**Background**

Small workshops that seal plug inserts and similar parts with silicone lay the bead by hand, and it comes out uneven. They need a benchtop four-axis glue dispensing robot. We are a specialist maker and sell through dealers, who also install and repair the machines. We expect to build 300 a year.

**Goals**

- Travel 350 mm front to back, including the way out to the operator for loading, 300 mm across and 100 mm vertically. Speeds are 500, 500 and 200 mm/s.
- Turn the needle 180 degrees each way about the vertical at 720 degrees/s, with its tip staying on the bead.
- Lay glue beside upright contacts. The needle must lean, adjustable from 15 to 25 degrees.
- Carry 10 kg on the table and 1 kg on the tool shaft beyond the valve.
- Return to a point within 0.1 mm either way.
- Stop the glue without a trailing drop.
- Take six inserts, 55.4 x 19.4 mm and 36 mm high, in one load.

**Constraints**

- Bench space is 750 mm wide, 800 mm deep and 950 mm high, with hoses and at every position. Mass is at most 40 kg, for two people to lift.
- Glue comes in trade cartridges: body 49.5 mm across and 215 mm long, nozzle M15 x 1.5. Tips are Luer lock.
- Shop air arrives in an 8 mm hose. Working pressure is 5 bar, at most 6. Mains is 230 V, at most 300 W.
- Electrics follow EN 60204-1. The emergency stop removes drive power, the head must not drop, and releasing the button must not restart the machine.
- It runs indoors among dust and glue drips.
- A dealer must reach the electrics and drives with hand tools, without turning the machine over.
- Works cost, assembled, is at most 1,600 euros.

The designer's answer:

**What has to move, and how hard**

I take 3 m/s² as the working acceleration, which reaches 500 mm/s in 0.17 s. I estimate 1.5 kg for the table and its carriage, 7.2 kg for the complete head and 2 kg for the part that moves vertically.

- Table with 10 kg: 11.5 x 3 = 35 N.
- Head with 1 kg: 8.2 x 3 = 25 N.
- Vertical axis with 1 kg: 3 x (9.8 + 3) = 38 N.

Friction comes on top. These loads are close enough for one drive to serve all three axes.

**A fixed bridge over a moving table**

The alternative is a bridge that travels over a fixed table. It would move roughly 16 kg instead of 11.5 and need driving at both feet. I fix the bridge and move the table.

A plate as large as the field, 350 x 300 mm, would reach over the emergency stop when it stands at the front. The table is therefore 164 x 140 mm and carries a 210 x 112 mm fixture with six nests. Going from the loading position to the front edge of the front row takes 298 mm of the 350 mm travel.

The electrics lie inside the base. A cabinet beside the right column, with a power supply 115 mm wide, would use about 715 of the 750 mm of width and need its own housing and cables.

**500 mm/s from a plain stepper**

A screw of 10 mm lead would have to turn at 3,000 rpm, where a stepper has little torque left. A 20-tooth pulley on a 3 mm pitch belt moves 60 mm a turn and needs only 500 rpm. The 1.2 N m motor then holds 1.2 / 0.00955, or about 125 N, at the belt. I count on 60 N when running, against the 38 N above.

There is no encoder, which serves the cost aim. With 10 N of friction against 125 N, the motor lags by about 0.015 mm.

Pulley, idler fork, anchor, belt clamp and home sensor are the same on X, Y and Z, and so is the motor but for the brake and the place of the socket on Z. That gives 900 a year each of fork, anchor and clamp, and fewer kinds of spare for a dealer to stock.

Y runs on two 15 mm miniature rails, X on two 12 mm rails and Z on one 15 mm profile rail. With 10 kg at the table's edge, one Y rail carries 98 x (82 + 30) / 60 = 183 N. The head hangs about 0.1 m ahead of the X rails, which stand 55 mm apart: 80 x 0.1 / 0.055 = 145 N on each. Both are small against the catalogue's dynamic ratings, about 4.6 kN for a Y block and 3.7 kN for an X block.

**A head that stays up without power**

The Z motor has a spring-applied brake of 0.5 N m, which holds 52 N at the belt. Slide, tool and payload weigh 29 N. A tension spring relieves the motor as well; its pull rises by about 17 N over the stroke.

**Turning the needle about its own tip**

An upright needle cannot get beside the contacts. A leaning one must turn at every corner, and if its tip were off the turning axis, X and Y would have to correct each turn. I put the tip on the axis, 141 mm below the shaft's end, and strike the bracket's arc about the tip. Setting the lean from 12 to 28 degrees then leaves the tip in place. Below about 11 degrees the hanger meets the clamp's leg, so this bracket never holds the needle upright.

A 42 mm stepper drives the shaft directly. Of its 0.5 N m, the glue hose may take 0.2 at half a turn. With 1 kg at 50 mm, 0.3 / 0.0025 = 120 rad/s², so full speed takes about 0.1 s. A reducer would add cost and backlash.

The shaft is 15 mm stainless steel in two 6902 bearings, 37 mm between centres. At 3 m/s² the tool and payload push with 5 N. Bending of the shaft alone then moves the tip by about 0.07 mm, so fine beads need gentler corners.

**Glue: from the cartridge to a clean stop**

On top of the head, the cartridge holder would reach about 980 mm, over the height limit. On the vertical slide it would add about 0.8 kg to the one axis that has to lift. It hangs beside the head and rides on X only.

The holder seals at both ends of its own tube, and air surrounds the cartridge, so the plastic wall carries no load. At 6 bar the tube's wall, 1.6 mm thick under its threads, sees 0.6 x 50 / 3.2 = 9 MPa. The plug's 3 mm floor sees more, about 2 x 0.6 x 27.5² / 3² = 100 MPa, against a yield of about 275.

A needle valve that closes forwards pushes out a last drop. Here a poppet opens downwards by 0.6 mm and draws glue back as it closes. The 12 mm piston gives 113 mm² x 0.5 MPa = 56 N against a return spring of about 30 N. Body, nose and cylinder are turned 6061-T6, stem and piston 303 stainless steel, and the poppet acetal.

**Processes for 300 machines a year**

Long pieces are 6063-T6 extrusions from eight dies. Left and right sides share a die, as do the columns. An extruded face is not true enough for a rail, so the X and Y rail seats and their shoulders carry 0.3 mm of stock and are skimmed together. Solid columns would add about 4 kg and take the machine to its mass limit, so they are hollow, with webs where the beam screws clamp.

The carriages and the tool's bracket are milled 6061-T6, which needs no tooling. The hood, the beam's rear cover and the tray are laser-cut and bent 1.5 mm DC01 steel; a moulded hood would need a tool paid for by 300 pieces a year. Dowels locate columns, beam and head without an alignment jig. The Y housing has none, so it is set square to the sides as it is screwed down.

**Power, stop and moving cables**

One 24 V, 350 W supply feeds everything. At an estimated 9 A and 87 % efficiency it draws 9 x 24 / 0.87 = 248 W.

The emergency stop opens a contactor that feeds the four drivers, the solenoid and the Z brake. The contactor holds itself, so it stays open after release until the home button resets it.

The harness climbs inside the left column and crosses to the head in a chain of 38 mm radius. Except for the earth wire, it unplugs at both ends of the chain. The glue hose and the valve's air tube hang in free bows.

**Assembly and repair from above**

The base frame comes first, then the Y axis, tray and console. The X axis is built in its beam on the bench and set between the columns. The head follows, then the wiring. The two deck panels slide in from the rear once all is wired and tried, and come out the same way to lay the electrics open. Hood, cartridge holder, valve and table go on last. Each belt is tightened by one bolt, reached from the open side once its cover is off.

**Check against the brief**

- Travel: met, 350, 300 and 100 mm, with 2 mm of overrun at each end. Turning: the controller allows 180 degrees each way; the hoses at both ends, and how still the tip stays, are to be tested.
- Speeds: motor force suffices by calculation; to be tested under load.
- Payloads of 10 kg and 1 kg: covered by the motor and guide sums above; to be tested on the whole machine.
- Lean: met, 12 to 28 degrees.
- Return within 0.1 mm, and no trailing drop: to be tested.
- Six inserts in one load: met, in 56 x 20 mm nests.
- Bench space: met without a guard, about 645 x 700 x 835 mm with the machine's own hoses and the head at its right end. That leaves 100 mm of depth for the mains plug. Lifting a cartridge out takes about 980 mm of height, 30 over the limit; the buyer must be asked whether the space is open above.
- Mass: estimated at 36 kg without a guard; to be weighed.
- Cartridge, tip and air connections: met, with a 50 x 216 mm tube, an M15 x 1.5 adapter, a Luer lock and an 8 mm push-in fitting. Operation at 6 bar: to be tested.
- Mains power: 248 W by estimate; to be measured.
- Stop circuit and EN 60204-1: designed for; to be tested.
- Dust and drips: the rails run under covers; to be tested.
- Dealer access: missed for the power supply, whose four screws go in from under the tray, 20 mm above the bench; its fixing must be changed to one from above. The rest is within reach without a guard, but the decks need about 580 mm free behind the machine. The table and the head hold in the Y cover and the beam's front strip, so these slide out lengthwise.
- Cost: not costed; to be added up before release. Shared drives, steppers without encoders, direct turning and untooled brackets serve it.

These weak spots are still open:

- Lost steps go unnoticed until the next homing; the controller must at least report them there.
- Only the controller limits the turning axis, so a fault could wind up the hoses; the shaft needs a mechanical stop.
- The tip can be driven 11 mm below the table's surface; the controller needs a lower limit for each fixture.
- The bearing housing must be warmed to change its glued bearings; dealers must get it as a spare with shaft and bearings fitted.
- The cartridge holder's cap can be unscrewed under pressure. A shut-off valve that vents the holder isn't in the model yet and must be added.

There is no guard round the moving parts, and a risk assessment at each installation doesn't keep a hand from the table and the needle. Before release the machine must get a guard with a door over front and top, for cartridges are lifted out upwards. The door's switch must open the stop contactor, so each load will start with homing; the guard's fit in the bench space, the dealer's access past it, its cost and its mass, for which about 4 kg are left, have to be worked out.

design.py (build123d, millimetres) builds the pieces and their assembly, and ends with product, the parts list, where each made piece names the folder of its shop programs. Its other words: bodies: what moves as one, the first standing still; joins: how the copies of a body hold; joints: a tree, each at 0 in the pose drawn; stops: copies that meet at the end of a range; couples: gears, screws, belts and cables; springs: their two ends; cables: drawn only; order: each copy with the way it comes from, and how far; show: about six seconds of the product at work; carries: the load of its use; yearly: how many are made in a year; spec: the ratings, loads, sizes and flows of such a product; drives: what moves each axis; tools: tool points with their payload. Part 1 of 4:

FILE: design.py
"""Benchtop glue dispensing robot: the table moves in Y, the head in X, the tool shaft in Z and R."""

import math
from functools import cache

from build123d import *


LEFT, RIGHT, FRONT, REAR, DOWN, UP = (-1, 0, 0), (1, 0, 0), (0, -1, 0), (0, 1, 0), (0, 0, -1), (0, 0, 1)
BOTH = (-1, 1)
CUT = Mode.SUBTRACT

# Metric screws: coarse pitch, clearance hole, counterbore, countersink
PITCH = {2.5: 0.45, 3: 0.5, 4: 0.7, 5: 0.8, 6: 1.0}
CLEAR = {3: 3.4, 4: 4.5, 5: 5.5, 6: 6.6}
CBORE = {3: 6.5, 4: 8, 5: 10}
CSINK = {3: 6.72, 4: 8.96}
G18, G18_PITCH = 9.73, 0.907  # G1/8 pipe thread
SLIT, TIGHT = 1.5, 0.02  # slit of a clamp; interference of a press fit
DOWEL_D, DOWEL_L, SLIP = 4, 10, 0.03  # locating pins, pressed into one piece and a slip fit in the other
PRESSED, SLIPPED = DOWEL_D - TIGHT, DOWEL_D + SLIP
SHEET = 1.5  # steel covers and tray; also their inside bend radius
BREAK = 0.3  # edge break where a hand meets a cut edge
CLINCH_D, STUD_D = 4.2, 4  # holes for self-clinching M3 nuts and standoffs, and for M4 studs

# Base
FOOT_H = 20
BASE_W, BASE_L, BASE_H, BASE_MID = 480, 570, 100, -152
BASE_FRONT, BASE_REAR, DECK_Z = BASE_MID - BASE_L / 2, BASE_MID + BASE_L / 2, FOOT_H + BASE_H
SIDE_W = 22
SIDE_PANEL = 1.4  # depth of the sunk band along the side
SLOT_Z, SLOT_LIP = (16, 86), 2.5  # T-slots for M6, above the profile's underside
PORT_IN, PORT_Z = 16, (35, 67)  # screw ports of the side profile
LEDGE_Z, LEDGE_T, LEDGE_IN, SILL_IN = 78, 8, 32, 34  # ledge for the cross members, sill for the tray
CROSS_L, CROSS_W, CROSS_H, CROSS_Y, CROSS_PAIR = 435, 30, 15, 160, 8
CROSS_Z = FOOT_H + LEDGE_Z
DECK_W, DECK_X, DECK_T = 176, 139.5, 2.5
DECK_RIB, DECK_RIB_T, DECK_PORT_Z = 39, 3.5, 90.5  # ribs under the deck; their screw ports, above the base's underside
BULKHEAD_T, BULKHEAD_H = 8, 93
TRAY_W, TRAY_SCREW_Y, FOOT_Y = 451, (-130, 0, 130), 235
HARNESS_Y, HARNESS_W, HARNESS_H, HARNESS_Z, HARNESS_OUT = 86, 42, 16, 70, 452  # cable windows of the left column

# Console: corners of its outline as (y, z, radius), from the base's front end and underside
CAP_T, CONSOLE_WALL, SLOPE = 10, 3, 30
CONSOLE_L = BASE_W - 2 * CAP_T
BROW_Y, NOSE_Y, FACE_Y = -17, -63, -44
NOSE_Z = BASE_H - (BROW_Y - NOSE_Y) * math.tan(math.radians(SLOPE))
CONSOLE_LINE = [(0, BASE_H, 0), (BROW_Y, BASE_H, 20), (NOSE_Y, NOSE_Z, 14), (NOSE_Y, 53, 10), (FACE_Y, 43, 5), (FACE_Y, 0, 5), (0, 0, 0)]
CONSOLE_PORTS = [(-18, 94), (-57.5, 65), (-38.5, 6)]
BULKHEAD_PORTS = [(-BULKHEAD_T / 2, 24), (-BULKHEAD_T / 2, 77)]
KEY_Y, KEY_PITCH, KEY_X0 = -39, 43, 51
KEY_Z = BASE_H - (BROW_Y - KEY_Y) * math.tan(math.radians(SLOPE))
KEY_UP = (0, -math.sin(math.radians(SLOPE)), math.cos(math.radians(SLOPE)))
BUTTON_X, STOP_X = [KEY_X0 + k * KEY_PITCH for k in (0, 1, 3)], KEY_X0 + 2 * KEY_PITCH
BUTTON_D, STOP_D = 19, 22  # standard panel holes
ROCKER_AT, ROCKER_HOLE = (147, 23), (25, 19)
SOCKET_AT, DSUB_HOLE, DSUB_SCREWS = (-146, 19), (19.5, 11), 25  # DE-9 cut-out and jack screws

# Electrics on the tray and the rear panel (x, y or x, z)
TRAY_Z = FOOT_H + SHEET
DRIVER_X, DRIVER_Y, DRIVER_HOLES = -150, {"y": -345, "r": -220, "z": -95, "x": 30}, 112
SUPPLY_AT, SUPPLY_HOLES = (135, -10), (50, 150)
RELAY_AT, RELAY_HOLES, RELAY_H = (165, -250), 68, 57
STRIP_AT, STRIP_HOLES = (95, -250), 90
EARTH_AT, PANEL_EARTH, CONSOLE_EARTH = (180, -160), (185, 42), (100, -25)  # earth studs
BAR_X, BAR_HOLES, BAR_W, BAR_H, BAR_WAYS, BAR_PITCH = DECK_X, 54, 7, 10, 6, 7  # earth bar on the rear cross member
MAINS_D, CLIP_X, CLIP_REACH, CLIP_T = 6.5, 188, 10, 1.2  # sheathed mains cable, and its clips under the cross members
LINK_T, LINK_L, LINK_H, LINK_FOOT, LINK_SCREWS = 14, 32, 34, 3, [(12, -11), (12, -3)]  # harness connectors
LINK_Z, LINK_AT = 488, (-19, 34)  # on the beam's back, on the chain bracket
BOARD_AT, BOARD_W, BOARD_L, BOARD_T, BOARD_HOLES, STANDOFF_H = (-10, -200), 100, 150, 1.6, (90, 140), 10.5
BOARD_Z = TRAY_Z + STANDOFF_H
BOARD_PLUGS = {  # middle of each keyed socket on the board
    "y driver": (-44, -45), "r driver": (-44, -15), "z driver": (-44, 15), "x driver": (-44, 45),
    "x home": (-27, 69), "z home": (-9, 69), "r home": (9, 69), "y home": (27, 69),
    "supply": (44, 52), "fan": (44, 36), "solenoid": (44, 22), "safe supply": (44, 8), "coil": (44, -6), "remote": (44, -23), "brake": (44, -38), "contacts": (44, -53),
    "pendant": (-30, -69), "start": (-13, -69), "home": (0, -69), "purge": (13, -69), "stop": (30, -69),
}
FAN_AT, FAN_HOLES = (-80, 62), 50
INLET_AT, INLET_HOLE, INLET_SCREWS = (140, 72), (27, 32), 36  # IEC 60320 C14 with fuse
REMOTE_AT = (60, 72)

# Belt drive, the same on X, Y and Z. Its frame: u along the travel toward the motor, v across, w up from the floor
FLOOR_T, BELT_W, CARRIAGE_W = 6, 12, 24  # motor face below the floor; belt's middle and carriage's underside above it
MOTOR_SQ, MOTOR_L, MOTOR_BOLTS, MOTOR_PILOT = 56.4, 56, 47.14, 38.1  # NEMA 23
TEETH, BELT_PITCH, BELT_WIDTH = 20, 3, 15  # HTD 3M
LEAD = TEETH * BELT_PITCH
PULLEY_R, BELT_R = 9.17, 10.4  # over the pulley's teeth and the belt's back
OVERRUN, FLAG_U, FLAG_SCREWS, FLAG_V = 2, 29, 8, -7.5
SENSOR_HOLES, CLAMP_SCREWS, CLAMP_L, CLAMP_V, CLAMP_H, CLAMP_STEP = 19, 22, 37, (-6, 13.5), 22.5, 4
GRIP_SLIT, GRIP_DEEP, GRIP_TEETH, TOOTH_D, TOOTH_V = 1.3, 19.7, 12, 1.8, 8.9  # the clamp's toothed slit, for HTD 3M
BRAKE_D, BRAKE_L = 42, 32  # spring-applied brake on the Z motor
FORK_BACK, ANCHOR_U, ANCHOR_T, ANCHOR_H, ANCHOR_SCREWS = 21, 24, 12, 19, 17
FORK_H, FORK_FOOT, FORK_LOCK = 23.2, 3.2, (-13, 14)  # the fork's height and foot, and the screw that locks it once the belt is tight
BUFFER_D, BUFFER_H, BUFFER_W, STOP_FOOT, RAIL_SPARE = 10, 8, {"y": 16, "x": 16, "z": 18}, 6, 5  # the rails run on past the buffers' stroke
STOP_W, STOP_T, STOP_L, Z_STOP_W, Z_STOP_T, Z_STOP_POST = 12, 7, 24.5, 26, 8, 9
STOP_SCREWS = {**dict.fromkeys("yx", [(11.5, 0), (20, 0)]), "z": [(Z_STOP_T / 2, s * 8.5) for s in BOTH]}
STROKE = {"y": 350, "x": 300, "z": 100}
MOTOR_U = {"y": 262, "x": 210, "z": 112}
CENTRES = {"y": 477, "x": 402, "z": 201}  # belts of 1014, 864 and 462
POSE = {"y": -170, "x": -15, "z": 26}  # the belt clamp, from the middle of its travel
AXES = "yxz"
HALF = {a: STROKE[a] / 2 + OVERRUN for a in AXES}
IDLER_U = {a: MOTOR_U[a] - CENTRES[a] for a in AXES}
SENSOR_U = {a: HALF[a] + FLAG_U - OVERRUN for a in AXES}

# Guides, to the catalogue sizes of MGN15C, MGN12H and EGH15CA
GUIDE = {
    "y": dict(w=15, h=10, pitch=40, holes=11, screw=3, seat=5.5, block=(42, 32, 16), gap=4, bolts=(20, 25), deep=4, span=96, rails=(-30, 30), mid=0),
    "x": dict(w=12, h=8, pitch=25, holes=16, screw=3, seat=3.5, block=(45.4, 27, 13), gap=3, bolts=(20, 20), deep=3.5, span=96, rails=(-27.5, 27.5), mid=0),
    "z": dict(w=15, h=12.5, pitch=60, holes=4, screw=4, seat=7.2, block=(57, 34, 24), gap=4.5, bolts=(26, 26), deep=6, span=116, rails=(42,), mid=-15),
}
RAIL_W = {a: CARRIAGE_W - GUIDE[a]["block"][2] for a in AXES}
RAIL_PAD, PAD_H = {"y": (20, 39), "x": (20, 35)}, 0.5
DATUM_V = {a: GUIDE[a]["rails"][-1] - GUIDE[a]["w"] / 2 for a in AXES}  # the rails' inner sides lie against a shoulder, or on Z against two pins
DATUM_H, DATUM_PROUD = {"y": 2, "x": 1.5}, 3
RAIL_L = {a: 2 * (HALF[a] + RAIL_SPARE) + GUIDE[a]["span"] for a in AXES}

# Y housing and table
Y_MID, Y_W, Y_TOP, Y_LIP, Y_SKIRT = -167, 102, 146, 127, 135
Y_FLOOR = CROSS_Z + FLOOR_T
Y_ENDS = (BASE_FRONT - Y_MID, BASE_REAR - Y_MID)
END_T, END_LOW, END_HIGH, END_BOLTS = 3, (39, 126.5), (47, 142), 60  # end plate and its screws (x, z)
PLATE_T, RISER_X, RISER_T, RISER_Z = 5, 58, 8, 124
TABLE_W, TABLE_L, TABLE_T, TABLE_Z, TABLE_PITCH, TABLE_ROW, TABLE_BOLTS = 164, 140, 8, 152, 33.5, 55, 56
FIXTURE_W, FIXTURE_L, FIXTURE_T, FIXTURE_Y, FIXTURE_PINS = 210, 112, 8, 18, (-15, 23, 61)
FIXTURE_DOWELS = {FIXTURE_PINS[0]: 4, FIXTURE_PINS[2]: 5}  # unlike, so that the fixture goes on one way only
NEST_W, NEST_L, NEST_DEEP, NEST_X, NEST_Y, NEST_MOUTH = 56, 20, 3, 62, (-26, 15.5, 57), 48

# Gantry
COLUMN_W, COLUMN_D, COLUMN_H = 25, 120, 500
COLUMN_WALL, COLUMN_END, COLUMN_WEB = 4, 5, 7
COLUMN_BOLT_Y, COLUMN_CAP_Y = (20, 60, 100), (5.5, 114.5)
COLUMN_PINS, BEAM_PINS = [(43, z) for z in (4.5, BASE_H - 3.5)], [(s * 29.5, 2.5) for s in BOTH]  # dowels to the side (y, z) and in the beam's ends (v, w)
COLUMN_X, TOP_Z = (BASE_W + COLUMN_W) / 2, FOOT_H + COLUMN_H
BEAM_H, BEAM_D, BEAM_PORT_Y, BEAM_PORT_V = 90, 58, (15, 43), 40.7
BEAM_Z, X_FLOOR, BEAM_LIP = TOP_Z - BEAM_H / 2, BEAM_D - FLOOR_T, 4
LOADING_L, LOADING_W, LOADING_R, X_PLATE_W = 140, 33, 6, 81  # gap in the front screw ports through which the carriage goes in
STRIP_H, STRIP_FLAT, STRIP_D, STRIP_SCREW = 69, 50, 11, (258.5, 14)
REAR_SCREW = (256, 30)  # beam's rear cover
LUG_L, LUG_ROOT, LUG_FOOT = 70, (25, 27.5), (7, 42.5)  # screws at the lug's root and foot (u, v)
LUG_ROOT_PINS, LUG_FOOT_PIN = [(s * 12, LUG_ROOT[1]) for s in BOTH], (-18, LUG_FOOT[1])
CHAIN_W, CHAIN_H, CHAIN_R, CHAIN_LINK, CHAIN_WALL = 41, 20, 38, 20, 2.5  # 15 x 30 inside
CHAIN_Y, CHAIN_START, CHAIN_REST, CHAIN_BEND, CHAIN_END, CHAIN_RISE, CHAIN_SCREWS = 82.5, -160, 0, 145, 1, 4, 16
CHAIN_HOLE = (-200, 26, 36)  # x, length and width of the cable notch in the rear cover
REG_AT, REG_Z, REG_T, REG_SCREWS, REG_SCREW_Z, REG_NECK = (-291, 71), 505, 2, 36, 515, 26

# Head
HEAD_X, HEAD_W, HEAD_BACK, HEAD_FRONT, HEAD_Z, HEAD_TOP, HEAD_R = POSE["x"], 98, -18, -122, 418, 712, 8
STEP_Y, STEP_Z, WELD_GAP = 40, 635, 0.15
COVER_SCREW_Z = [430 + 71 * k for k in range(4)]
HOOD_PLAY, HOOD_LEAD = 0.3, 2  # room for the paint on each side of the back plate, and the lead-in at its top
BACK_T, BACK_W, BACK_Z = 8, HEAD_W - 2 * (SHEET + HOOD_PLAY), (425.5, 710)
Z_FLOOR, Z_BELT_X, Z_MID, FLOOR_SCREWS = HEAD_BACK - BACK_T, 3, 567, 48
SLIDE_T, SLIDE_U, SLIDE_V = 8, (-85, 43), (-26, 64)
SPRING_V, SPRING_U, SPRING_D, SPRING_WIRE, POST_D, HOOK_IN = -21, (-78, 125), 12, 1.2, 4, 2.3  # on the slide, on the back plate
HEAD_HOLE = (-46, 697.5, 16)  # cable hole of the back plate: x, z, diameter
HEAD_EARTH, CABLE_POST = (-2, 622), (-12, 704)
BRACKET_X, BRACKET_W, BRACKET_T, BRACKET_SCREWS, BRACKET_Z = -2, 40, 3, 20, 582  # chain bracket
SOLENOID_X, SOLENOID_Z, SOLENOID_HOLES = -44, 545, [(-10, 8), (-10, 30)]

# R unit but for the shaft's lower end
R_V, R_OFF = GUIDE["z"]["rails"][0], 22
R_X, R_Y = Z_BELT_X - R_V, Z_FLOOR - CARRIAGE_W - SLIDE_T - R_OFF
SHAFT_D, SHAFT_Z, COLLAR_D, COLLAR_H, DIMPLE_D = 15, 366, 18, 4, 4
HOUSING_W, HOUSING_H, HOUSING_Z, HOUSING_LIP, HOUSING_BOLTS = 44, 45, 508, 3, (36, (14, 34))
BEARING_D, BEARING_H, RACE_D, SHOULDER_D = 28, 7, 19.2, 24  # 6902
SEAT_D = BEARING_D + 0.02  # room for the retaining compound round the outer rings
SPACER_D, SPACER_BORE, SPACER_L = 19, 15.2, 30
RETAINER_T, RETAINER_SCREWS, SUPPORT_H, LOCKNUT_H, R_FLAG_T, R_FLAG_R = 2, (24, 36), 5, 5, 1, 20
BEARINGS_TOP = HOUSING_Z + 2 * BEARING_H + SPACER_L
R_FLAG_Z = BEARINGS_TOP + SUPPORT_H + LOCKNUT_H
THREAD_TOP, FLAG_FLAT, STUB_D, STUB_TOP, COUPLING_Z = 568, 6.5, 8, 581, 569.5
THREAD_END = BEARINGS_TOP + SUPPORT_H - 2  # the locknuts' thread runs out under the support ring
SHELF_Z, SHELF_T, SHELF_OUT, SHELF_SCREWS, TAB_SCREWS = 598, 8, 27, 19, 8
R_MOTOR_SQ, R_MOTOR_L, R_MOTOR_BOLTS, R_MOTOR_PILOT = 42.3, 60, 31, 22  # NEMA 17

# Tool bracket; the tip lies on the R axis, and the arc is struck about it
TIP_Z, LEAN = 225, 16
TOOL_W, TOOL_CLAMP_Z, TOOL_CLAMP_H, TOOL_LEG, TOOL_LEG_Z, TOOL_EAR = 26, 383, 14, (10, 18), 359, -13
ARC_R, ARC_W, ARC_T, ARC_SPAN, ARC_SLOT, ARC_ROWS, ARC_STEP, ARC_HOLES = 145, 20, 6, (-22, 19.5), (-9.5, 15.5), 7, 6, 7
ARC_SCREWS = (-3.2, 3.2)
HANGER_T, HANGER_S, HANGER_BOLTS = 6, (74, 156), 19
ARC_Y = TOOL_LEG[1]
HANGER_Y = ARC_Y - HANGER_T
VALVE_CLAMP_S, VALVE_CLAMP_H, VALVE_EAR, VALVE_TURN = 78, 10, -12.5, 25

# Suck-back valve
NOSE_S, BODY_S, SEAT_S, INLET_S, SEAL_S, CYLINDER_S, GLAND_S, HEAD_S, TOP_S = 35, 49, 58, 64, 86, 88, 95, 115, 129
BODY_D, CYLINDER_D, PISTON_D, STEM_D, GALLERY_D, SEAL_D, LIFT = 17, 18, 12, 3, 4.5, 5.5, 0.6
GLAND_T, INLET_FLAT, INLET_SEAT, VENT_S, POPPET_S = 1.5, 7, 13, 97, SEAT_S + 0.75
LUER_D, LUER_PITCH, LUER_S, LUER_TOP = 7.8, 2.5, 22, 29  # Luer lock to ISO 80369-7
STEM_END, STEM_RELIEF, STEM_TAP, POPPET_L = 6.5, 1.5, 7.5, 12.5  # M2.5 at each end
STEM_LEAD = (0.1, 0.3)  # lead-in for the stem's seal (wide, long)
NOSE_FLATS, CYLINDER_FLATS, DRIVER_SLOT, ELBOW_H = (13, BODY_S - 1), (16, TOP_S - 6), (1.5, 1.2), 8.5  # spanner flats (across, to); slots (wide, deep)
PISTON_S = GLAND_S + GLAND_T + LIFT

# Cartridge holder
HOLDER_AT, HOLDER_D, HOLDER_BORE, HOLDER_L = (88, -30, 528), 55, 50, 216
HOLDER_PITCH, RELIEF_D, RELIEF_L, GASKET_T, SQUEEZE = 1.5, 55.4, 4.15, 2, 0.3  # M55 at both ends; each gasket snaps in behind its thread
PLUG_D, PLUG_T, PLUG_H, LID_D, LID_T, LID_H = 58, 3, 16, 60, 5, 24
CARTRIDGE_D, CARTRIDGE_L, NOZZLE_D, NOZZLE_L, ADAPTER_L = 49.5, 215, 15, 15, 18  # trade cartridge of 300 or 310 ml with an M15 x 1.5 nozzle
RING_D, RING_Z, RING_H, RING_EAR, RING_ARM, RING_SCREW_X = 68, 550, 16, (38.5, 12), 12, (5, 22)

# Pendant
PENDANT_AT, PENDANT_TURN, PENDANT_SEAM, PENDANT_H, PENDANT_FEET = (-178, -388), -6, 18, 33, 7.5
PENDANT_LINE = [(-34, -114, 10), (34, -114, 10), (34, -18, 40), (52, 16, 30), (52, 112, 22), (-52, 112, 22), (-52, 16, 30), (-34, -18, 40)]


# Features
def facing(point, normal):
    """A place on a face, with z along its outward normal."""
    return Location(Plane(origin=point, z_dir=normal))


def on(normal, *points):
    return Locations(*[facing(p, normal) for p in points])


def grid(a, b, at=(0, 0)):
    """The corners of an a x b bolt pattern."""
    return [(at[0] + i * a / 2, at[1] + j * b / 2) for i in BOTH for j in BOTH]


def polar(r, angle):
    """A point at r from the origin, turned by angle from the second axis toward the first."""
    return r * math.sin(math.radians(angle)), r * math.cos(math.radians(angle))


def block(x0, x1, y0, y1, z0, z1, mode=Mode.ADD):
    with Locations(((x0 + x1) / 2, (y0 + y1) / 2, (z0 + z1) / 2)):
        Box(abs(x1 - x0), abs(y1 - y0), abs(z1 - z0), mode=mode)


def patch(x0, x1, y0, y1, radius=0, mode=Mode.ADD):
    with Locations(((x0 + x1) / 2, (y0 + y1) / 2)):
        if radius:
            RectangleRounded(abs(x1 - x0), abs(y1 - y0), radius, mode=mode)
        else:
            Rectangle(abs(x1 - x0), abs(y1 - y0), mode=mode)


def disc(d, z0, z1, mode=Mode.ADD):
    with Locations((0, 0, (z0 + z1) / 2)):
        Cylinder(d / 2, abs(z1 - z0), mode=mode)


def hexagon(flats, z0, z1, mode=Mode.ADD):
    with BuildSketch(Plane.XY.offset(z0)) as s:
        RegularPolygon(flats / 2, 6, major_radius=False)
    extrude(s.sketch, z1 - z0, mode=mode)


def outline(corners, plane=Plane.XY):
    """A face through corners (a, b) or (a, b, radius)."""
    with BuildSketch() as s:
        Polygon(*[c[:2] for c in corners], align=None)
        for c in corners:
            if len(c) > 2 and c[2]:
                fillet(s.vertices().sort_by_distance((*c[:2], 0))[0], c[2])
    return plane * s.sketch


def mirrored(half):
    """The corners of a symmetric outline, from those on its right."""
    return [*half, *[(-c[0], *c[1:]) for c in reversed(half)]]


def turned(*profile, mode=Mode.ADD):
    """Revolves the (radius, z) profile about z."""
    revolve(outline(profile, Plane.XZ), Axis.Z, mode=mode)


def folded(corners, t, radius, plane, span):
    """Sheet t thick, bent along corners (the outer side, turning left), from span[0] to span[1] along the plane's normal."""
    points = [Vector(*c) for c in corners]
    left = [Vector(-(b - a).Y, (b - a).X).normalized() * t for a, b in zip(points, points[1:])]
    inner = [p + (a + b if a is not b else a) for p, a, b in zip(points, [left[0], *left], [*left, left[-1]])]
    bend = lambda k, r: r if 0 < k < len(points) - 1 else 0
    rim = [(p.X, p.Y, bend(k, radius + t)) for k, p in enumerate(points)] + [(p.X, p.Y, bend(k, radius)) for k, p in enumerate(inner)][::-1]
    extrude(outline(rim, plane.offset(span[0])), span[1] - span[0], dir=plane.z_dir)


def bore(d, depth):
    disc(d, -depth, 0, CUT)


def tapped(m, depth, blind=True):
    """A thread; a blind one has its tap drill three pitches deeper, with the drill's point."""
    if not blind:
        return bore(m, depth)
    core, floor = (m - PITCH[m]) / 2, depth + 3 * PITCH[m]
    add(_pin((m / 2, 0), (m / 2, -depth), (core, -depth), (core, -floor), (0, -floor - core * math.tan(math.radians(20)))), mode=CUT)


def clearance(m, depth, counterbore=0, countersink=False):
    bore(CLEAR[m], depth)
    if counterbore:
        bore(CBORE[m], counterbore)
    if countersink:
        add(_pin((CSINK[m] / 2, 0), (0, -CSINK[m] / 2)), mode=CUT)


def lead_in(d, size=0.5):
    add(_pin((d / 2 + size, 0), (d / 2, -size), (0, -size)), mode=CUT)


def drilled(d, depth):
    """A blind hole that ends in the drill's point."""
    add(_pin((d / 2, 0), (d / 2, -depth), (0, -depth - d / 2 * math.tan(math.radians(20)))), mode=CUT)


def reamed(d, depth, blind=False):
    """A pin's hole with its lead-in; a blind one has its drill a little deeper."""
    bore(d, depth)
    lead_in(d, 0.3)
    if blind:
        drilled(round(d) - 0.2, depth + 0.5)


def _pin(*profile):
    return Solid.revolve(Face(Wire.make_polygon([(r, 0, z) for r, z in ((0, 0), *profile)])), 360, Axis.Z)


def window(w, h, radius, depth):
    with BuildSketch() as s:
        RectangleRounded(w, h, radius)
    add(Solid.extrude(s.sketch.face(), Vector(0, 0, -depth)), mode=CUT)


def along(section, direction, start, end):
    """Extrudes a section that stands at the origin from start to end along direction."""
    extrude(Pos(Vector(direction) * start) * section, end - start, dir=direction)


DRIVE = {
    "y": Location(Plane((0, Y_MID, Y_FLOOR), x_dir=REAR, z_dir=UP)),
    "x": Location(Plane((0, X_FLOOR, BEAM_Z), x_dir=RIGHT, z_dir=FRONT)),
    "z": Location(Plane((Z_BELT_X, Z_FLOOR, Z_MID), x_dir=UP, z_dir=FRONT)),
}
CARRIAGE = {a: DRIVE[a] * Pos(POSE[a], 0, CARRIAGE_W) for a in AXES}


def rail_holes(a):
    g = GUIDE[a]
    return [(g["mid"] + (k - (g["holes"] - 1) / 2) * g["pitch"], v) for v in g["rails"] for k in range(g["holes"])]


def block_seats(a):
    g = GUIDE[a]
    return [(g["mid"] + s * (g["span"] - g["block"][0]) / 2, v) for v in g["rails"] for s in BOTH]


def block_holes(a):
    return [p for seat in block_seats(a) for p in grid(*GUIDE[a]["bolts"], seat)]


def stop_seats(a):
    """Where the end stops stand, one at each end of every rail, each with x pointing away from the carriage."""
    g = GUIDE[a]
    return [Pos(g["mid"] + s * (HALF[a] + g["span"] / 2 + BUFFER_H), v, RAIL_W[a]) * Rot(0, 0, 90 - 90 * s) for v in g["rails"] for s in BOTH]


def block_pins(a, shift=0):
    """Two pins under a carriage, against the inner side of the blocks on its datum rail."""
    return [(u + shift, v - (GUIDE[a]["block"][1] + DOWEL_D) / 2) for u, v in block_seats(a)[-2:]]


def anchor_holes(a):
    return [(IDLER_U[a] - ANCHOR_U - ANCHOR_T / 2, s * ANCHOR_SCREWS / 2) for s in BOTH]


def drive_holes(a, floor):
    """What a belt drive needs in its floor, which is that thick."""
    with on(DOWN, (MOTOR_U[a], 0, -FLOOR_T)):
        bore(MOTOR_PILOT + 0.1, FLOOR_T)
        lead_in(MOTOR_PILOT + 0.1)
    with on(DOWN, *[(u, v, -FLOOR_T) for u, v in grid(MOTOR_BOLTS, MOTOR_BOLTS, (MOTOR_U[a], 0))]):
        tapped(4, 8) if RAIL_W[a] else tapped(4, FLOOR_T, False)
    with on(UP, *[(u, v, RAIL_W[a]) for u, v in rail_holes(a)]):
        tapped(3, 7.5) if RAIL_W[a] else tapped(4, floor, False)
    with on(UP, *[(at * Pos(p)).position for at in stop_seats(a) for p in STOP_SCREWS[a]]):
        tapped(4, 7.5) if RAIL_W[a] else tapped(4, floor, False)
    with on(UP, *[(SENSOR_U[a], s * SENSOR_HOLES / 2, 0) for s in BOTH]):
        tapped(3, floor, False)
    with on(UP, (SENSOR_U[a], 0, 0)):
        bore(4.5, floor)  # sensor lead
    with on(UP, (IDLER_U[a] + FORK_LOCK[0], FORK_LOCK[1], 0), *[(u, v, 0) for u, v in anchor_holes(a)]):
        tapped(4, floor, False)


def carriage_holes(a, t):
    """Holes of a carriage plate, t thick, for its blocks, belt clamp and flag."""
    sunk = t - PLATE_T
    with on(UP, *[(u, v, t) for u, v in block_holes(a)]):
        clearance(GUIDE[a]["screw"], t, 4.5 if sunk else 0)
    with on(UP, *[(s * CLAMP_SCREWS / 2, 0, t) for s in BOTH]):
        clearance(4, t, sunk)
    with on(UP, *[(FLAG_U + s * FLAG_SCREWS / 2, FLAG_V, t) for s in BOTH]):
        tapped(3, t, False)


# Base
def side_section():
    """x runs inward from the outer face, z up from the underside."""
    rim = [(0, 0, 0.5), (14, 0), (14, SHEET), (45, SHEET), (45, 8, 0.5), (SIDE_W, 8, 1), (SIDE_W, LEDGE_Z), (42, LEDGE_Z, 0.5), (42, LEDGE_Z + LEDGE_T, 0.5),
           (SIDE_W, LEDGE_Z + LEDGE_T, 1), (SIDE_W, BASE_H - 3), (10.5, BASE_H - 3), (10.5, BASE_H, 0.5), (0, BASE_H, 1),
           (0, 75), (0.6, 74), (0.6, 66), (SIDE_PANEL, 64), (SIDE_PANEL, 38), (0.6, 36), (0.6, 30), (0, 29)]
    with BuildSketch(Plane.XZ) as s:
        add(outline(rim))
        patch(4, SIDE_W - 2.5, 26, 76, 1.5, CUT)
        with Locations(*[(PORT_IN, z) for z in PORT_Z]):
            Circle(5)
            Circle((5 - PITCH[5]) / 2, mode=CUT)
        for z, void in zip(SLOT_Z, ((4, 23.5), (78.5, 94.5))):
            patch(-1, SLOT_LIP + 1, z - 4.1, z + 4.1, mode=CUT)
            patch(SLOT_LIP, 8.7, z - 7, z + 7, 0.5, CUT)
            patch(11, SIDE_W - 2.5, *void, 1.5, CUT)
    return s.sketch


def side(left):
    with BuildPart() as p:
        along(side_section(), REAR, -BASE_L / 2, BASE_L / 2)
        for s in BOTH:
            with on((0, s, 0), *[(PORT_IN, s * BASE_L / 2, z) for z in PORT_Z]):
                bore(5, 14)  # M5 in the screw ports
        with on(UP, *[(LEDGE_IN, y, LEDGE_Z + LEDGE_T) for _, y in [c for s in BOTH for c in ((0, s * CROSS_Y - CROSS_PAIR), (0, s * CROSS_Y + CROSS_PAIR))]]):
            clearance(5, LEDGE_T)
        with on(DOWN, *[(SILL_IN, y, SHEET) for y in TRAY_SCREW_Y]):
            tapped(4, 6.5, False)
        with on(DOWN, *[(SILL_IN, s * FOOT_Y, SHEET) for s in BOTH]):
            tapped(6, 6.5, False)
        with on(LEFT, *[(0, (y - BASE_MID) * (1 if left else -1), z) for y, z in COLUMN_PINS]):
            reamed(SLIPPED, DOWEL_L / 2 + 0.5, blind=True)
        if left:
            with on(LEFT, (0, HARNESS_Y - BASE_MID, HARNESS_Z - FOOT_H)):
                window(HARNESS_H + 2, HARNESS_W + 2, 6, SIDE_W)  # wider than the column's grommet, so that no cable touches it
    return p.part


def make_left_side():
    return side(True)


def make_right_side():
    return side(False)


BAR_SCREWS = [(BAR_X + s * BAR_HOLES / 2, 0) for s in BOTH]
DECK_PORTS = [(s * DECK_X + k * DECK_RIB, DECK_PORT_Z) for s in BOTH for k in BOTH]


def make_cross_member():
    with BuildPart() as p:
        block(-CROSS_L / 2, CROSS_L / 2, -CROSS_W / 2, CROSS_W / 2, -CROSS_H, 0)
        with on(UP, *[(x, y, 0) for x, y in grid(BASE_W - 2 * LEDGE_IN, 2 * CROSS_PAIR)]):
            tapped(5, CROSS_H, False)
        with on(UP, *[(x, 0, 0) for x in GUIDE["y"]["rails"]]):
            clearance(5, CROSS_H)
        with on(UP, (CLIP_X, 0, 0), *[(x, y, 0) for x, y in BAR_SCREWS]):
            tapped(4, CROSS_H, False)
    return p.part


def deck_section():
    """A plate on two ribs, which stand on the cross members; each rib has a screw port."""
    top, inner, outer = DECK_Z - CROSS_Z, DECK_RIB - DECK_RIB_T / 2, DECK_RIB + DECK_RIB_T / 2
    with BuildSketch(Plane.XZ) as s:
        add(outline(mirrored([(DECK_W / 2, top, 0.5), (DECK_W / 2, top - DECK_T, 0.5), (outer, top - DECK_T, 1), (outer, 0, 0.5), (inner, 0, 0.5), (inner, top - DECK_T, 1)])))
        with Locations(*[(k * DECK_RIB, DECK_PORT_Z - LEDGE_Z) for k in BOTH]):
            Circle(4.5)
            Circle((5 - PITCH[5]) / 2, mode=CUT)
    return s.sketch


def make_deck_panel():
    """It slides out to the rear and lays the electrics open: two dowels hold its front, two screws its rear."""
    with BuildPart() as p:
        along(deck_section(), REAR, -BASE_L / 2, BASE_L / 2)
        with on(REAR, *[(s * DECK_RIB, BASE_L / 2, DECK_PORT_Z - LEDGE_Z) for s in BOTH]):
            bore(5, 14)  # M5 in the screw ports
    return p.part


def make_bulkhead():
    """Closes the frame's front; its origin is that of the console."""
    low = (BASE_H - BULKHEAD_H) / 2
    with BuildPart() as p:
        with BuildSketch(Plane.XZ):
            patch(-CONSOLE_L / 2, CONSOLE_L / 2, low, low + BULKHEAD_H, 2)
            for s in BOTH:
                patch(s * 15, s * 208, low + 10, low + BULKHEAD_H - 12, 8, CUT)
        extrude(amount=BULKHEAD_T)
        with on(FRONT, *[(s * (BASE_W / 2 - PORT_IN), -BULKHEAD_T, z) for s in BOTH for z in PORT_Z]):
            clearance(5, BULKHEAD_T)
        with on(REAR, *[(x, 0, z) for x, z in DECK_PORTS]):
            reamed(PRESSED, BULKHEAD_T)
        for s in BOTH:
            with on((s, 0, 0), *[(s * CONSOLE_L / 2, y, z) for y, z in BULKHEAD_PORTS]):
                tapped(3, 11)
    return p.part


def console_section():
    with BuildSketch(Plane.YZ) as s:
        skin = outline([(10, BASE_H), *CONSOLE_LINE[1:-1], (10, 0)])
        add(skin)
        offset(skin, -CONSOLE_WALL, mode=CUT)
        with Locations(*CONSOLE_PORTS):
            Circle(3.6)
        fillet([v for v in s.vertices() for y, z in CONSOLE_PORTS if abs(math.dist((v.X, v.Y), (y, z)) - 3.6) < 0.01 and abs(v.Y - z) > 0.01], 1)
        patch(0, 20, -1, BASE_H + 1, mode=CUT)
    return s.sketch


def make_console():
    with BuildPart() as p:
        along(console_section(), RIGHT, -CONSOLE_L / 2, CONSOLE_L / 2)
        for s in BOTH:
            with on((s, 0, 0), *[(s * CONSOLE_L / 2, y, z) for y, z in CONSOLE_PORTS]):
                tapped(3, 11)
        with on(KEY_UP, *[(x, KEY_Y, KEY_Z) for x in BUTTON_X]):
            bore(BUTTON_D + 0.25, CONSOLE_WALL)
        with on(KEY_UP, (STOP_X, KEY_Y, KEY_Z)):
            bore(STOP_D + 0.25, CONSOLE_WALL)
        with BuildSketch(Plane.XZ.offset(-FACE_Y)):
            with Locations(ROCKER_AT):
                RectangleRounded(*ROCKER_HOLE, 2.2)
            with Locations(SOCKET_AT):
                RectangleRounded(*DSUB_HOLE, 2.2)
        extrude(amount=-CONSOLE_WALL, mode=CUT)
        with on(FRONT, *[(SOCKET_AT[0] + s * DSUB_SCREWS / 2, FACE_Y, SOCKET_AT[1]) for s in BOTH]):
            tapped(3, CONSOLE_WALL, False)
        with on(DOWN, (*CONSOLE_EARTH, 0)):
            bore(STUD_D, CONSOLE_WALL)  # earth stud
    return p.part


def end_cap(s):
    """It stands half a millimetre proud of the console; s is the side that it faces."""
    with BuildPart() as p:
        with BuildSketch(Plane.YZ):
            offset(outline(CONSOLE_LINE), 0.5, kind=Kind.INTERSECTION)
            patch(0, 5, -5, BASE_H + 5, mode=CUT)
        extrude(amount=s * CAP_T)
        with on((s, 0, 0), *[(s * CAP_T, y, z) for y, z in CONSOLE_PORTS + BULKHEAD_PORTS]):
            clearance(3, CAP_T, countersink=True)
    return p.part


def make_left_end_cap():
    return end_cap(-1)


def make_right_end_cap():
    return end_cap(1)


DRIVER_SCREWS = [(DRIVER_X, y + s * DRIVER_HOLES / 2) for y in DRIVER_Y.values() for s in BOTH]
RELAY_SCREWS = [(x, y + s * pitch / 2) for (x, y), pitch in ((RELAY_AT, RELAY_HOLES), (STRIP_AT, STRIP_HOLES)) for s in BOTH]
SILL_X = BASE_W / 2 - SILL_IN


def make_tray():
    end, lip = BASE_L / 2 - 0.5, 10
    local = lambda points: [(x, y - BASE_MID, 0) for x, y in points]
    with BuildPart() as p:
        folded([(-end, lip), (-end, 0), (end, 0), (end, lip)], SHEET, SHEET, Plane.YZ, (-190, 190))
        block(-TRAY_W / 2, TRAY_W / 2, -end + 2 * SHEET, end - 2 * SHEET, 0, SHEET)
        with on(DOWN, *[(s * SILL_X, y, 0) for s in BOTH for y in TRAY_SCREW_Y], *local(grid(*SUPPLY_HOLES, SUPPLY_AT))):
            clearance(4, SHEET)
        with on(DOWN, *[(x, y, 0) for x, y in grid(2 * SILL_X, 2 * FOOT_Y)]):
            clearance(6, SHEET)
        with on(DOWN, *local(DRIVER_SCREWS + RELAY_SCREWS + grid(*BOARD_HOLES, BOARD_AT))):
            bore(CLINCH_D, SHEET)
        with on(DOWN, *local([EARTH_AT])):
            bore(STUD_D, SHEET)
        with BuildSketch():
            with Locations((40, -220)), GridLocations(12, 1, 18, 1):
                SlotOverall(60, 5, rotation=90)  # air inlet
        extrude(amount=SHEET, mode=CUT)
    return p.part


def make_rear_panel():
    with BuildPart() as p:
        with BuildSketch(Plane.XZ), Locations((0, -FOOT_H)):
            patch(-BASE_W / 2, BASE_W / 2, FOOT_H, DECK_Z, 1.5)
            with Locations(INLET_AT):
                RectangleRounded(*INLET_HOLE, 2, mode=CUT)
            with Locations(REMOTE_AT):
                RectangleRounded(*DSUB_HOLE, 2.2, mode=CUT)
            for k in range(-3, 4):
                with Locations((FAN_AT[0] + 7 * k, FAN_AT[1])):
                    SlotOverall(2 * round(math.sqrt(27**2 - (7 * k) ** 2)), 4, rotation=90, mode=CUT)
        extrude(amount=-SHEET)
        with on(FRONT, *[(s * (BASE_W / 2 - PORT_IN), 0, z) for s in BOTH for z in PORT_Z], *[(x, 0, z) for x, z in DECK_PORTS]):
            clearance(5, SHEET)
        with on(FRONT, *[(x, 0, z - FOOT_H) for x, z in grid(FAN_HOLES, FAN_HOLES, FAN_AT)]):
            clearance(4, SHEET)
        for (x, z), pitch, d in ((INLET_AT, INLET_SCREWS, CLINCH_D), (REMOTE_AT, DSUB_SCREWS, CLEAR[3])):
            with on(FRONT, *[(x + s * pitch / 2, 0, z - FOOT_H) for s in BOTH]):
                bore(d, SHEET)
        with on(FRONT, (PANEL_EARTH[0], 0, PANEL_EARTH[1] - FOOT_H)):
            bore(STUD_D, SHEET)
    return p.part


# Belt drive parts
GRIP_V = (PULLEY_R + BELT_R) / 2
TOOTH_GAPS = [((k - (GRIP_TEETH - 1) / 2) * BELT_PITCH, TOOTH_V) for k in range(GRIP_TEETH)]


def make_belt_clamp():
    """Each end of the belt is pushed down into the slit and held by six teeth; the carriage is then screwed on over them."""
    with BuildPart() as p:
        with BuildSketch():
            patch(-CLAMP_L / 2, CLAMP_L / 2, *CLAMP_V, 1)
        extrude(amount=-CLAMP_H)
        block(-CLAMP_L, CLAMP_L, -CLAMP_V[0], CLAMP_V[1], -CLAMP_STEP, 0, CUT)
        with on(UP, *[(u, v, 0) for u, v in TOOTH_GAPS]):
            drilled(TOOTH_D, GRIP_DEEP)
        block(-CLAMP_L, CLAMP_L, GRIP_V - GRIP_SLIT / 2, GRIP_V + GRIP_SLIT / 2, -GRIP_DEEP, 0, CUT)
        with on(UP, *[(s * CLAMP_SCREWS / 2, 0, 0) for s in BOTH]):
            tapped(4, 8)
    return p.part


def make_idler_fork():
    with BuildPart() as p:
        along(outline([(-9, 0), (18.5, 0), (18.5, FORK_FOOT), (9, FORK_FOOT), (9, FORK_H), (-9, FORK_H)], Plane.YZ), RIGHT, -FORK_BACK, 6)
        block(-13, 6, -9, 9, FORK_FOOT, 20.8, CUT)
        with BuildSketch(), Locations(FORK_LOCK):
            SlotCenterToCenter(5, CLEAR[4])
        extrude(amount=FORK_FOOT, mode=CUT)
        with on(UP, (0, 0, FORK_H)):
            reamed(5 - TIGHT, FORK_H)  # for the axle pin
        with on(LEFT, (-FORK_BACK, 0, BELT_W)):
            tapped(4, 8, False)
    return p.part


def make_anchor():
    with BuildPart() as p:
        with BuildSketch():
            RectangleRounded(ANCHOR_T, 28, 1)
        extrude(amount=ANCHOR_H)
        with on(UP, *[(0, s * ANCHOR_SCREWS / 2, ANCHOR_H) for s in BOTH]):
            clearance(4, ANCHOR_H)
        with on(LEFT, (-ANCHOR_T / 2, 0, BELT_W)):
            clearance(4, ANCHOR_T)
    return p.part


def stop_holes(a, t):
    with on(UP, *[(x, y, STOP_FOOT) for x, y in STOP_SCREWS[a]]):
        clearance(4, STOP_FOOT)
    with on(LEFT, (0, 0, BUFFER_W[a])):
        tapped(4, t, False)


def make_stop_block():
    """Backs a buffer of X or Y, which the carriage strikes along its axis."""
    top = BUFFER_W["x"] + BUFFER_D / 2
    with BuildPart() as p:
        along(outline([(0, 0), (STOP_L, 0), (STOP_L, STOP_FOOT), (STOP_T, STOP_FOOT), (STOP_T, top), (0, top)], Plane.XZ), REAR, -STOP_W / 2, STOP_W / 2)
        stop_holes("x", STOP_T)
    return p.part


def make_z_stop():
    """Backs a buffer of Z; the slide passes over it."""
    top = BUFFER_W["z"] + Z_STOP_POST / 2
    with BuildPart() as p:
        along(outline(mirrored([(Z_STOP_POST / 2, top), (Z_STOP_POST / 2, STOP_FOOT), (Z_STOP_W / 2, STOP_FOOT), (Z_STOP_W / 2, 0)]), Plane.YZ), RIGHT, 0, Z_STOP_T)
        stop_holes("z", Z_STOP_T)
    return p.part


def make_flag():
    with BuildPart() as p:
        folded([(0.5, -17), (0.5, 0), (-12, 0)], 1, 1, Plane.YZ, (-8, 8))
        with on(UP, *[(s * FLAG_SCREWS / 2, FLAG_V, 0) for s in BOTH]):
            clearance(3, 1)
    return p.part


# Y axis
def rail_pad(a, stock):
    """Corners of the raised pad under a rail and of its shoulder, which are extruded with that much stock and skimmed together."""
    (inner, outer), seat, datum, top = RAIL_PAD[a], RAIL_W[a], DATUM_V[a] + stock, RAIL_W[a] + DATUM_H[a]
    return [(outer, seat - PAD_H), (outer, seat + stock), (datum, seat + stock), (datum, top), (inner, top), (inner, 0, 1)]


def y_base_section(stock=0):
    lip, seat, edge = Y_LIP - Y_FLOOR, RAIL_W["y"], Y_W / 2
    with BuildSketch(Plane.YZ) as s:
        add(outline(mirrored([(edge, -FLOOR_T, 0.5), (edge, lip, 0.5), (edge - 3, lip, 0.5), (edge - 3, seat - PAD_H, 1), *rail_pad("y", stock)])))
        for k in BOTH:
            patch(k * 37, k * (edge - 3), -3, seat - 3, 1.5, CUT)
    return s.sketch


END_U = (Y_ENDS[0] + ANCHOR_T / 2, Y_ENDS[1] - ANCHOR_T / 2)


def make_y_base():
    with BuildPart() as p:
        along(y_base_section(), RIGHT, *Y_ENDS)
        drive_holes("y", FLOOR_T)
        with on(UP, *[(u, s * END_BOLTS / 2, RAIL_W["y"]) for u in END_U for s in BOTH]):
            tapped(4, 8)
        with on(DOWN, *[(u, v, -FLOOR_T) for u, v in grid(2 * CROSS_Y, 2 * GUIDE["y"]["rails"][1], (BASE_MID - Y_MID, 0))]):
            tapped(5, RAIL_W["y"] + FLOOR_T, False)
    return p.part


def y_cover_section():
    edge, skirt = Y_W / 2, Y_SKIRT - Y_TOP
    with BuildSketch(Plane.XZ) as s:
        add(outline(mirrored([(edge, 0, 1), (edge, skirt, 0.5), (edge - 2, skirt, 0.5), (edge - 2, -2)])))
        with Locations(*[(k * END_HIGH[0], END_HIGH[1] - Y_TOP) for k in BOTH]):
            Circle(3.2)
    return s.sketch


def make_y_cover():
    with BuildPart() as p:
        along(y_cover_section(), REAR, -BASE_L / 2, BASE_L / 2)
        for s in BOTH:
            with on((0, s, 0), *[(k * END_HIGH[0], s * BASE_L / 2, END_HIGH[1] - Y_TOP) for k in BOTH]):
                tapped(3, 9)
    return p.part


def make_y_end_block():
    """Bridges the rail pads and carries the end plate."""
    seat = RAIL_W["y"]
    with BuildPart() as p:
        along(outline(mirrored([(45, seat + ANCHOR_H, 1), (45, seat, 0.5), (24, seat, 0.5), (24, seat + 9, 4.5)]), Plane.YZ), RIGHT, -ANCHOR_T / 2, ANCHOR_T / 2)
        with on(UP, *[(0, s * END_BOLTS / 2, seat + ANCHOR_H) for s in BOTH]):
            clearance(4, ANCHOR_H)
        with on(LEFT, *[(-ANCHOR_T / 2, s * END_LOW[0], END_LOW[1] - Y_FLOOR) for s in BOTH]):
            tapped(3, ANCHOR_T, False)
    return p.part


END_SCREWS = [(s * x, z - DECK_Z) for x, z in (END_LOW, END_HIGH) for s in BOTH]


def make_y_end_plate():
    with BuildPart() as p:
        with BuildSketch(Plane.XZ):
            patch(-Y_W / 2, Y_W / 2, 0.2, Y_TOP - DECK_Z, 1)
        extrude(amount=END_T)
        with on(REAR, *[(x, 0, z) for x, z in END_SCREWS]):
            clearance(3, END_T)
    return p.part


RISER_TOP = TABLE_Z - Y_FLOOR - CARRIAGE_W


def make_y_carriage():
    """Its plate passes under the cover's skirts, and a riser on each side carries the table."""
    inner, outer, low = RISER_X - RISER_T / 2, RISER_X + RISER_T / 2, RISER_Z - Y_FLOOR - CARRIAGE_W
    with BuildPart() as p:
        section = outline(mirrored([(inner, PLATE_T), (inner, RISER_TOP), (outer, RISER_TOP), (outer, low), (inner - 2, low), (inner - 2, 0)]), Plane.YZ)
        along(section, RIGHT, -GUIDE["y"]["span"] / 2, GUIDE["y"]["span"] / 2)
        carriage_holes("y", PLATE_T)
        with on(UP, *[(u, v, RISER_TOP) for u, v in grid(TABLE_BOLTS, 2 * RISER_X)]):
            tapped(4, 10)
    return p.part


def make_table():
    with BuildPart() as p:
        with BuildSketch():
            Rectangle(TABLE_W, TABLE_L)
            chamfer(vertices(), 2)
        extrude(amount=TABLE_T)
        with on(UP, *[(k * TABLE_PITCH, j * TABLE_ROW, TABLE_T) for k in range(-2, 3) for j in (-1, 0, 1) if k or j < 0]):
            tapped(4, TABLE_T, False)
        with on(UP, *[(x, y, TABLE_T) for x, y in grid(2 * RISER_X, TABLE_BOLTS)]):
            clearance(4, TABLE_T, 4.5)
        for y, d in FIXTURE_DOWELS.items():
            with on(UP, (0, y, TABLE_T)):
                reamed(d - TIGHT, TABLE_T)
        with on(UP, (0, FIXTURE_PINS[1], TABLE_T)):
            tapped(3, TABLE_T, False)
    return p.part


def make_fixture():
    with BuildPart() as p:
        with BuildSketch(), Locations((0, FIXTURE_Y)):
            Rectangle(FIXTURE_W, FIXTURE_L)
            chamfer(vertices(), 4)
        extrude(amount=FIXTURE_T)
        with BuildSketch(Plane.XY.offset(FIXTURE_T)), Locations(*[(s * NEST_X, 0) for s in BOTH]):
            for y in NEST_Y:
                patch(-NEST_W / 2, NEST_W / 2, y - NEST_L / 2, y + NEST_L / 2, 3.5)
            patch(-NEST_MOUTH / 2, NEST_MOUTH / 2, FIXTURE_Y - FIXTURE_L / 2, NEST_Y[0])  # the front nests are notched between two lips, which keep the work in
        extrude(amount=-NEST_DEEP, mode=CUT)
        for y, d in FIXTURE_DOWELS.items():
            with on(DOWN, (0, y, 0)):
                reamed(d + SLIP, FIXTURE_T)
        with on(UP, (0, FIXTURE_PINS[1], FIXTURE_T)):
            clearance(3, FIXTURE_T, countersink=True)
    return p.part


# Gantry
def column_section():
    w, hollow = COLUMN_W / 2, COLUMN_W / 2 - COLUMN_WALL
    with BuildSketch() as s:
        patch(-w, w, 0, COLUMN_D, 1)
        walls = [COLUMN_END, *[y + k * COLUMN_WEB / 2 for y in BEAM_PORT_Y for k in BOTH], COLUMN_D - COLUMN_END]
        for y0, y1 in zip(walls[::2], walls[1::2]):
            patch(-hollow, hollow, y0, y1, 0.5, CUT)  # the beam's screws clamp through the webs
        with Locations(*[(0, y) for y in COLUMN_CAP_Y]):
            Circle(3.2)
        with Locations(*[(k * w, y) for k in BOTH for y in COLUMN_BOLT_Y], *[(k * (w - 3), y) for k in BOTH for y in (0, COLUMN_D)]):
            RegularPolygon(0.6, 4, mode=CUT)  # fine grooves along the faces
    return s.sketch

def column(s):
    """s is the side that its outer face looks to."""
    out, w, mid = (s, 0, 0), COLUMN_W / 2, BEAM_Z - FOOT_H
    with BuildPart() as p:
        extrude(column_section(), COLUMN_H)
        chamfer(p.faces().sort_by(Axis.Z)[0].inner_wires().edges(), BREAK)  # the open foot, where fingers lift the machine
        with on(out, *[(s * w, y, z) for y in COLUMN_BOLT_Y for z in SLOT_Z]):
            clearance(6, COLUMN_W)
            bore(11, COLUMN_W - COLUMN_WALL)  # lets the head through to the inner wall
        with on(out, *[(s * w, y, mid + k * BEAM_PORT_V) for y in BEAM_PORT_Y for k in BOTH]):
            clearance(4, COLUMN_W)
        with on((-s, 0, 0), *[(-s * w, y, z) for y, z in COLUMN_PINS]):
            reamed(PRESSED, DOWEL_L / 2, blind=True)
        with on((-s, 0, 0), *[(-s * w, X_FLOOR - depth, mid + v) for v, depth in BEAM_PINS]):
            reamed(SLIPPED, COLUMN_WALL)
        with on(FRONT, *[(s * (STRIP_SCREW[0] - COLUMN_X), 0, mid + k * STRIP_SCREW[1]) for k in BOTH]):
            tapped(4, COLUMN_END + 1, False)
        with on(REAR, *[(s * (STRIP_SCREW[0] - COLUMN_X), COLUMN_D, mid + k * REAR_SCREW[1]) for k in BOTH]):
            tapped(4, COLUMN_END + 1, False)
        with on(UP, *[(0, y, COLUMN_H) for y in COLUMN_CAP_Y]):
            tapped(3, 8)
        if s < 0:
            with on(out, *[(-w, REG_AT[1] + k * REG_SCREWS / 2, REG_SCREW_Z - FOOT_H) for k in BOTH]):
                tapped(4, COLUMN_WALL, False)
            with BuildSketch(Plane.YZ.offset(w)), Locations(*[(HARNESS_Y, z - FOOT_H) for z in (HARNESS_Z, HARNESS_OUT)]):
                RectangleRounded(HARNESS_W, HARNESS_H, 5)
            extrude(amount=-COLUMN_WALL, mode=CUT)
    return p.part


def make_left_column():
    return column(-1)


def make_right_column():
    return column(1)


def make_column_cap():
    with BuildPart() as p:
        with BuildSketch():
            patch(-COLUMN_W / 2, COLUMN_W / 2, 0, COLUMN_D, 1)
        extrude(amount=SHEET)
        with on(UP, *[(0, y, SHEET) for y in COLUMN_CAP_Y]):
            clearance(3, SHEET)
    return p.part


BEAM_PORTS = [(s * BEAM_PORT_V, X_FLOOR - y) for s in BOTH for y in BEAM_PORT_Y]


def beam_section(stock=0):
    """A channel open to the front, with two rail seats."""
    edge, seat = BEAM_H / 2, RAIL_W["x"]
    with BuildSketch(Plane.YZ) as s:
        add(outline(mirrored([(edge, -FLOOR_T, 1), (edge, X_FLOOR, 1), (edge - BEAM_LIP, X_FLOOR, 0.5), (edge - BEAM_LIP, X_FLOOR - 5, 0.5), (edge - 3, X_FLOOR - 7, 1),
                              (edge - 3, seat - PAD_H), *rail_pad("x", stock)])))
        for k in BOTH:
            patch(k * 33, k * (edge - 3), -3, seat - 6, 1.5, CUT)
        with Locations(*BEAM_PORTS):
            Circle(3.4)
            Circle((4 - PITCH[4]) / 2, mode=CUT)
    return s.sketch


def make_beam():
    with BuildPart() as p:
        along(beam_section(), RIGHT, -BASE_W / 2, BASE_W / 2)
        with on(UP, (0, 0, X_FLOOR - 7)):
            window(LOADING_L, BEAM_H - 2 * BEAM_LIP, LOADING_R, X_FLOOR - 7 - LOADING_W)
        drive_holes("x", FLOOR_T)
        with on(DOWN, *[(CHAIN_HOLE[0] - x, LINK_Z + y - BEAM_Z, -FLOOR_T) for x, y in LINK_SCREWS]):
            tapped(3, FLOOR_T, False)
        for s in BOTH:
            with on((s, 0, 0), *[(s * BASE_W / 2, v, w) for v, w in BEAM_PORTS]):
                bore(4, 17)  # M4 in the screw ports
            with on((s, 0, 0), *[(s * BASE_W / 2, v, w) for v, w in BEAM_PINS]):
                reamed(PRESSED, DOWEL_L - COLUMN_WALL, blind=True)
    return p.part


def strip_section():
    edge, flat = STRIP_H / 2, STRIP_FLAT / 2
    with BuildSketch(Plane.YZ) as s:
        add(outline(mirrored([(flat, STRIP_D, 6), (edge, 5, 3), (edge, 0), (edge - 2, 0), (edge - 2, 4, 1), (flat - 0.6, STRIP_D - 2, 4)])))
        for v in [k * STRIP_SCREW[1] + j * 3.75 for k in BOTH for j in BOTH]:
            patch(v - 0.75, v + 0.75, 0, STRIP_D - 1)  # ribs that take the screws' pull
    return s.sketch


def make_beam_strip():
    with BuildPart() as p:
        along(strip_section(), RIGHT, -BASE_W / 2 - COLUMN_W, BASE_W / 2 + COLUMN_W)
        chamfer(p.faces().filter_by(Axis.X).edges(), BREAK)  # its sawn ends lie open
        with on(UP, *[(u, v, STRIP_D) for u, v in grid(2 * STRIP_SCREW[0], 2 * STRIP_SCREW[1])]):
            clearance(4, 2)
    return p.part


def chain_screws(x):
    return [(x, CHAIN_Y + s * CHAIN_SCREWS / 2) for s in BOTH]


def harness_notch(z, grow=0):
    """Open to the front, so that the cover comes off and leaves the harness in place."""
    x, half, end = CHAIN_HOLE[0], CHAIN_HOLE[1] / 2 + grow, CHAIN_Y + CHAIN_HOLE[2] / 2 + grow
    return outline([(x - half, BEAM_D + 0.5), (x + half, BEAM_D + 0.5), (x + half, end, 5 + grow), (x - half, end, 5 + grow)], Plane.XY.offset(z))


def make_beam_rear_cover():
    """Covers the X motor and the harness, and is the chain's tray."""
    edge, back = BEAM_H / 2, COLUMN_D + SHEET
    with BuildPart() as p:
        folded([(BEAM_D + 0.5, -edge), (back, -edge), (back, edge), (BEAM_D + 0.5, edge)], SHEET, SHEET, Plane.YZ, (0.5 - BASE_W / 2, BASE_W / 2 - 0.5))
        block(-BASE_W / 2 - COLUMN_W + 1, BASE_W / 2 + COLUMN_W - 1, COLUMN_D, back, 2 * SHEET - edge, edge - 2 * SHEET)
        with on(REAR, *[(x, back, z) for x, z in grid(2 * STRIP_SCREW[0], 2 * REAR_SCREW[1])]):
            clearance(4, SHEET)
        with on(UP, *[(x, y, edge) for x, y in chain_screws(CHAIN_START + CHAIN_LINK / 2)]):
            bore(CLINCH_D, SHEET)
        extrude(harness_notch(edge), SHEET, dir=DOWN, mode=CUT)
        with BuildSketch(Plane.XZ.offset(-back)), Locations((190, 0)), GridLocations(10, 1, 8, 1):
            SlotOverall(44, 4, rotation=90)  # vents at the motor
        extrude(amount=SHEET, mode=CUT)
    return p.part


def make_regulator_bracket():
    """Its origin is on the regulator's axis, where the body bears on it."""
    reach = -COLUMN_X - COLUMN_W / 2 - REG_AT[0]
    with BuildPart() as p:
        folded([(0, 0), (reach, 0), (reach, TOP_Z - REG_Z)], REG_T, REG_T, Plane.XZ, (-23, 23))
        with BuildSketch():
            add(outline([(-18, -23, 16), (0, -23), (0, 23), (-18, 23, 16)]))
        extrude(amount=REG_T)
        with on(DOWN, (0, 0, 0)):
            bore(REG_NECK + 0.5, REG_T)
        with on(RIGHT, *[(reach, s * REG_SCREWS / 2, REG_SCREW_Z - REG_Z) for s in BOTH]):
            clearance(4, REG_T)
    return p.part


X_PLATE_PINS = [(u, s * v) for u, v in LUG_ROOT_PINS for s in BOTH]


def make_x_plate():
    with BuildPart() as p:
        with BuildSketch():
            RectangleRounded(GUIDE["x"]["span"], X_PLATE_W, 2)
        extrude(amount=PLATE_T)
        carriage_holes("x", PLATE_T)
        with on(UP, *[(u, v, PLATE_T) for u, v in grid(2 * LUG_ROOT[0], 2 * LUG_ROOT[1])]):
            tapped(4, PLATE_T, False)
        with on(UP, *[(u, v, PLATE_T) for u, v in X_PLATE_PINS]):
            reamed(PRESSED, PLATE_T)
        with on(DOWN, *[(u, v, 0) for u, v in block_pins("x")]):
            reamed(PRESSED, PLATE_T)
    return p.part


LUG_TOP, LUG_SEAT = X_FLOOR - HEAD_BACK - CARRIAGE_W, 20.5


def make_x_lug():
    """Its thin neck passes between the beam's lip and the strip."""
    with BuildPart() as p:
        along(outline([(21, PLATE_T), (34, PLATE_T), (34, 19), (39, 19), (39, 30), (49, 30), (49, LUG_TOP), (35.5, LUG_TOP), (35.5, 25), (21, 25)], Plane.YZ), RIGHT, -LUG_L / 2, LUG_L / 2)
        with on(UP, *[(s * LUG_ROOT[0], LUG_ROOT[1], 25) for s in BOTH]):
            clearance(4, 25 - PLATE_T, 25 - LUG_SEAT)
        with on(UP, *[(s * LUG_FOOT[0], LUG_FOOT[1], LUG_TOP) for s in BOTH]):
            tapped(5, LUG_TOP - 30, False)
        with on(UP, (*LUG_FOOT_PIN, LUG_TOP)):
            reamed(PRESSED, DOWEL_L / 2, blind=True)
        with on(DOWN, *[(u, v, PLATE_T) for u, v in LUG_ROOT_PINS]):
            reamed(SLIPPED, DOWEL_L - PLATE_T + 0.5, blind=True)
    return p.part


# Head
def on_back(x, z, w=0):
    """A point of the head, given by x and z, in the Z drive's frame."""
    return z - Z_MID, Z_BELT_X - x, w


LUG_SCREWS = grid(2 * LUG_FOOT[0], 2 * LUG_FOOT[1], (HEAD_X, BEAM_Z))
RAIL_PINS = [(GUIDE["z"]["mid"] + s * GUIDE["z"]["pitch"], DATUM_V["z"] - DOWEL_D / 2) for s in BOTH]
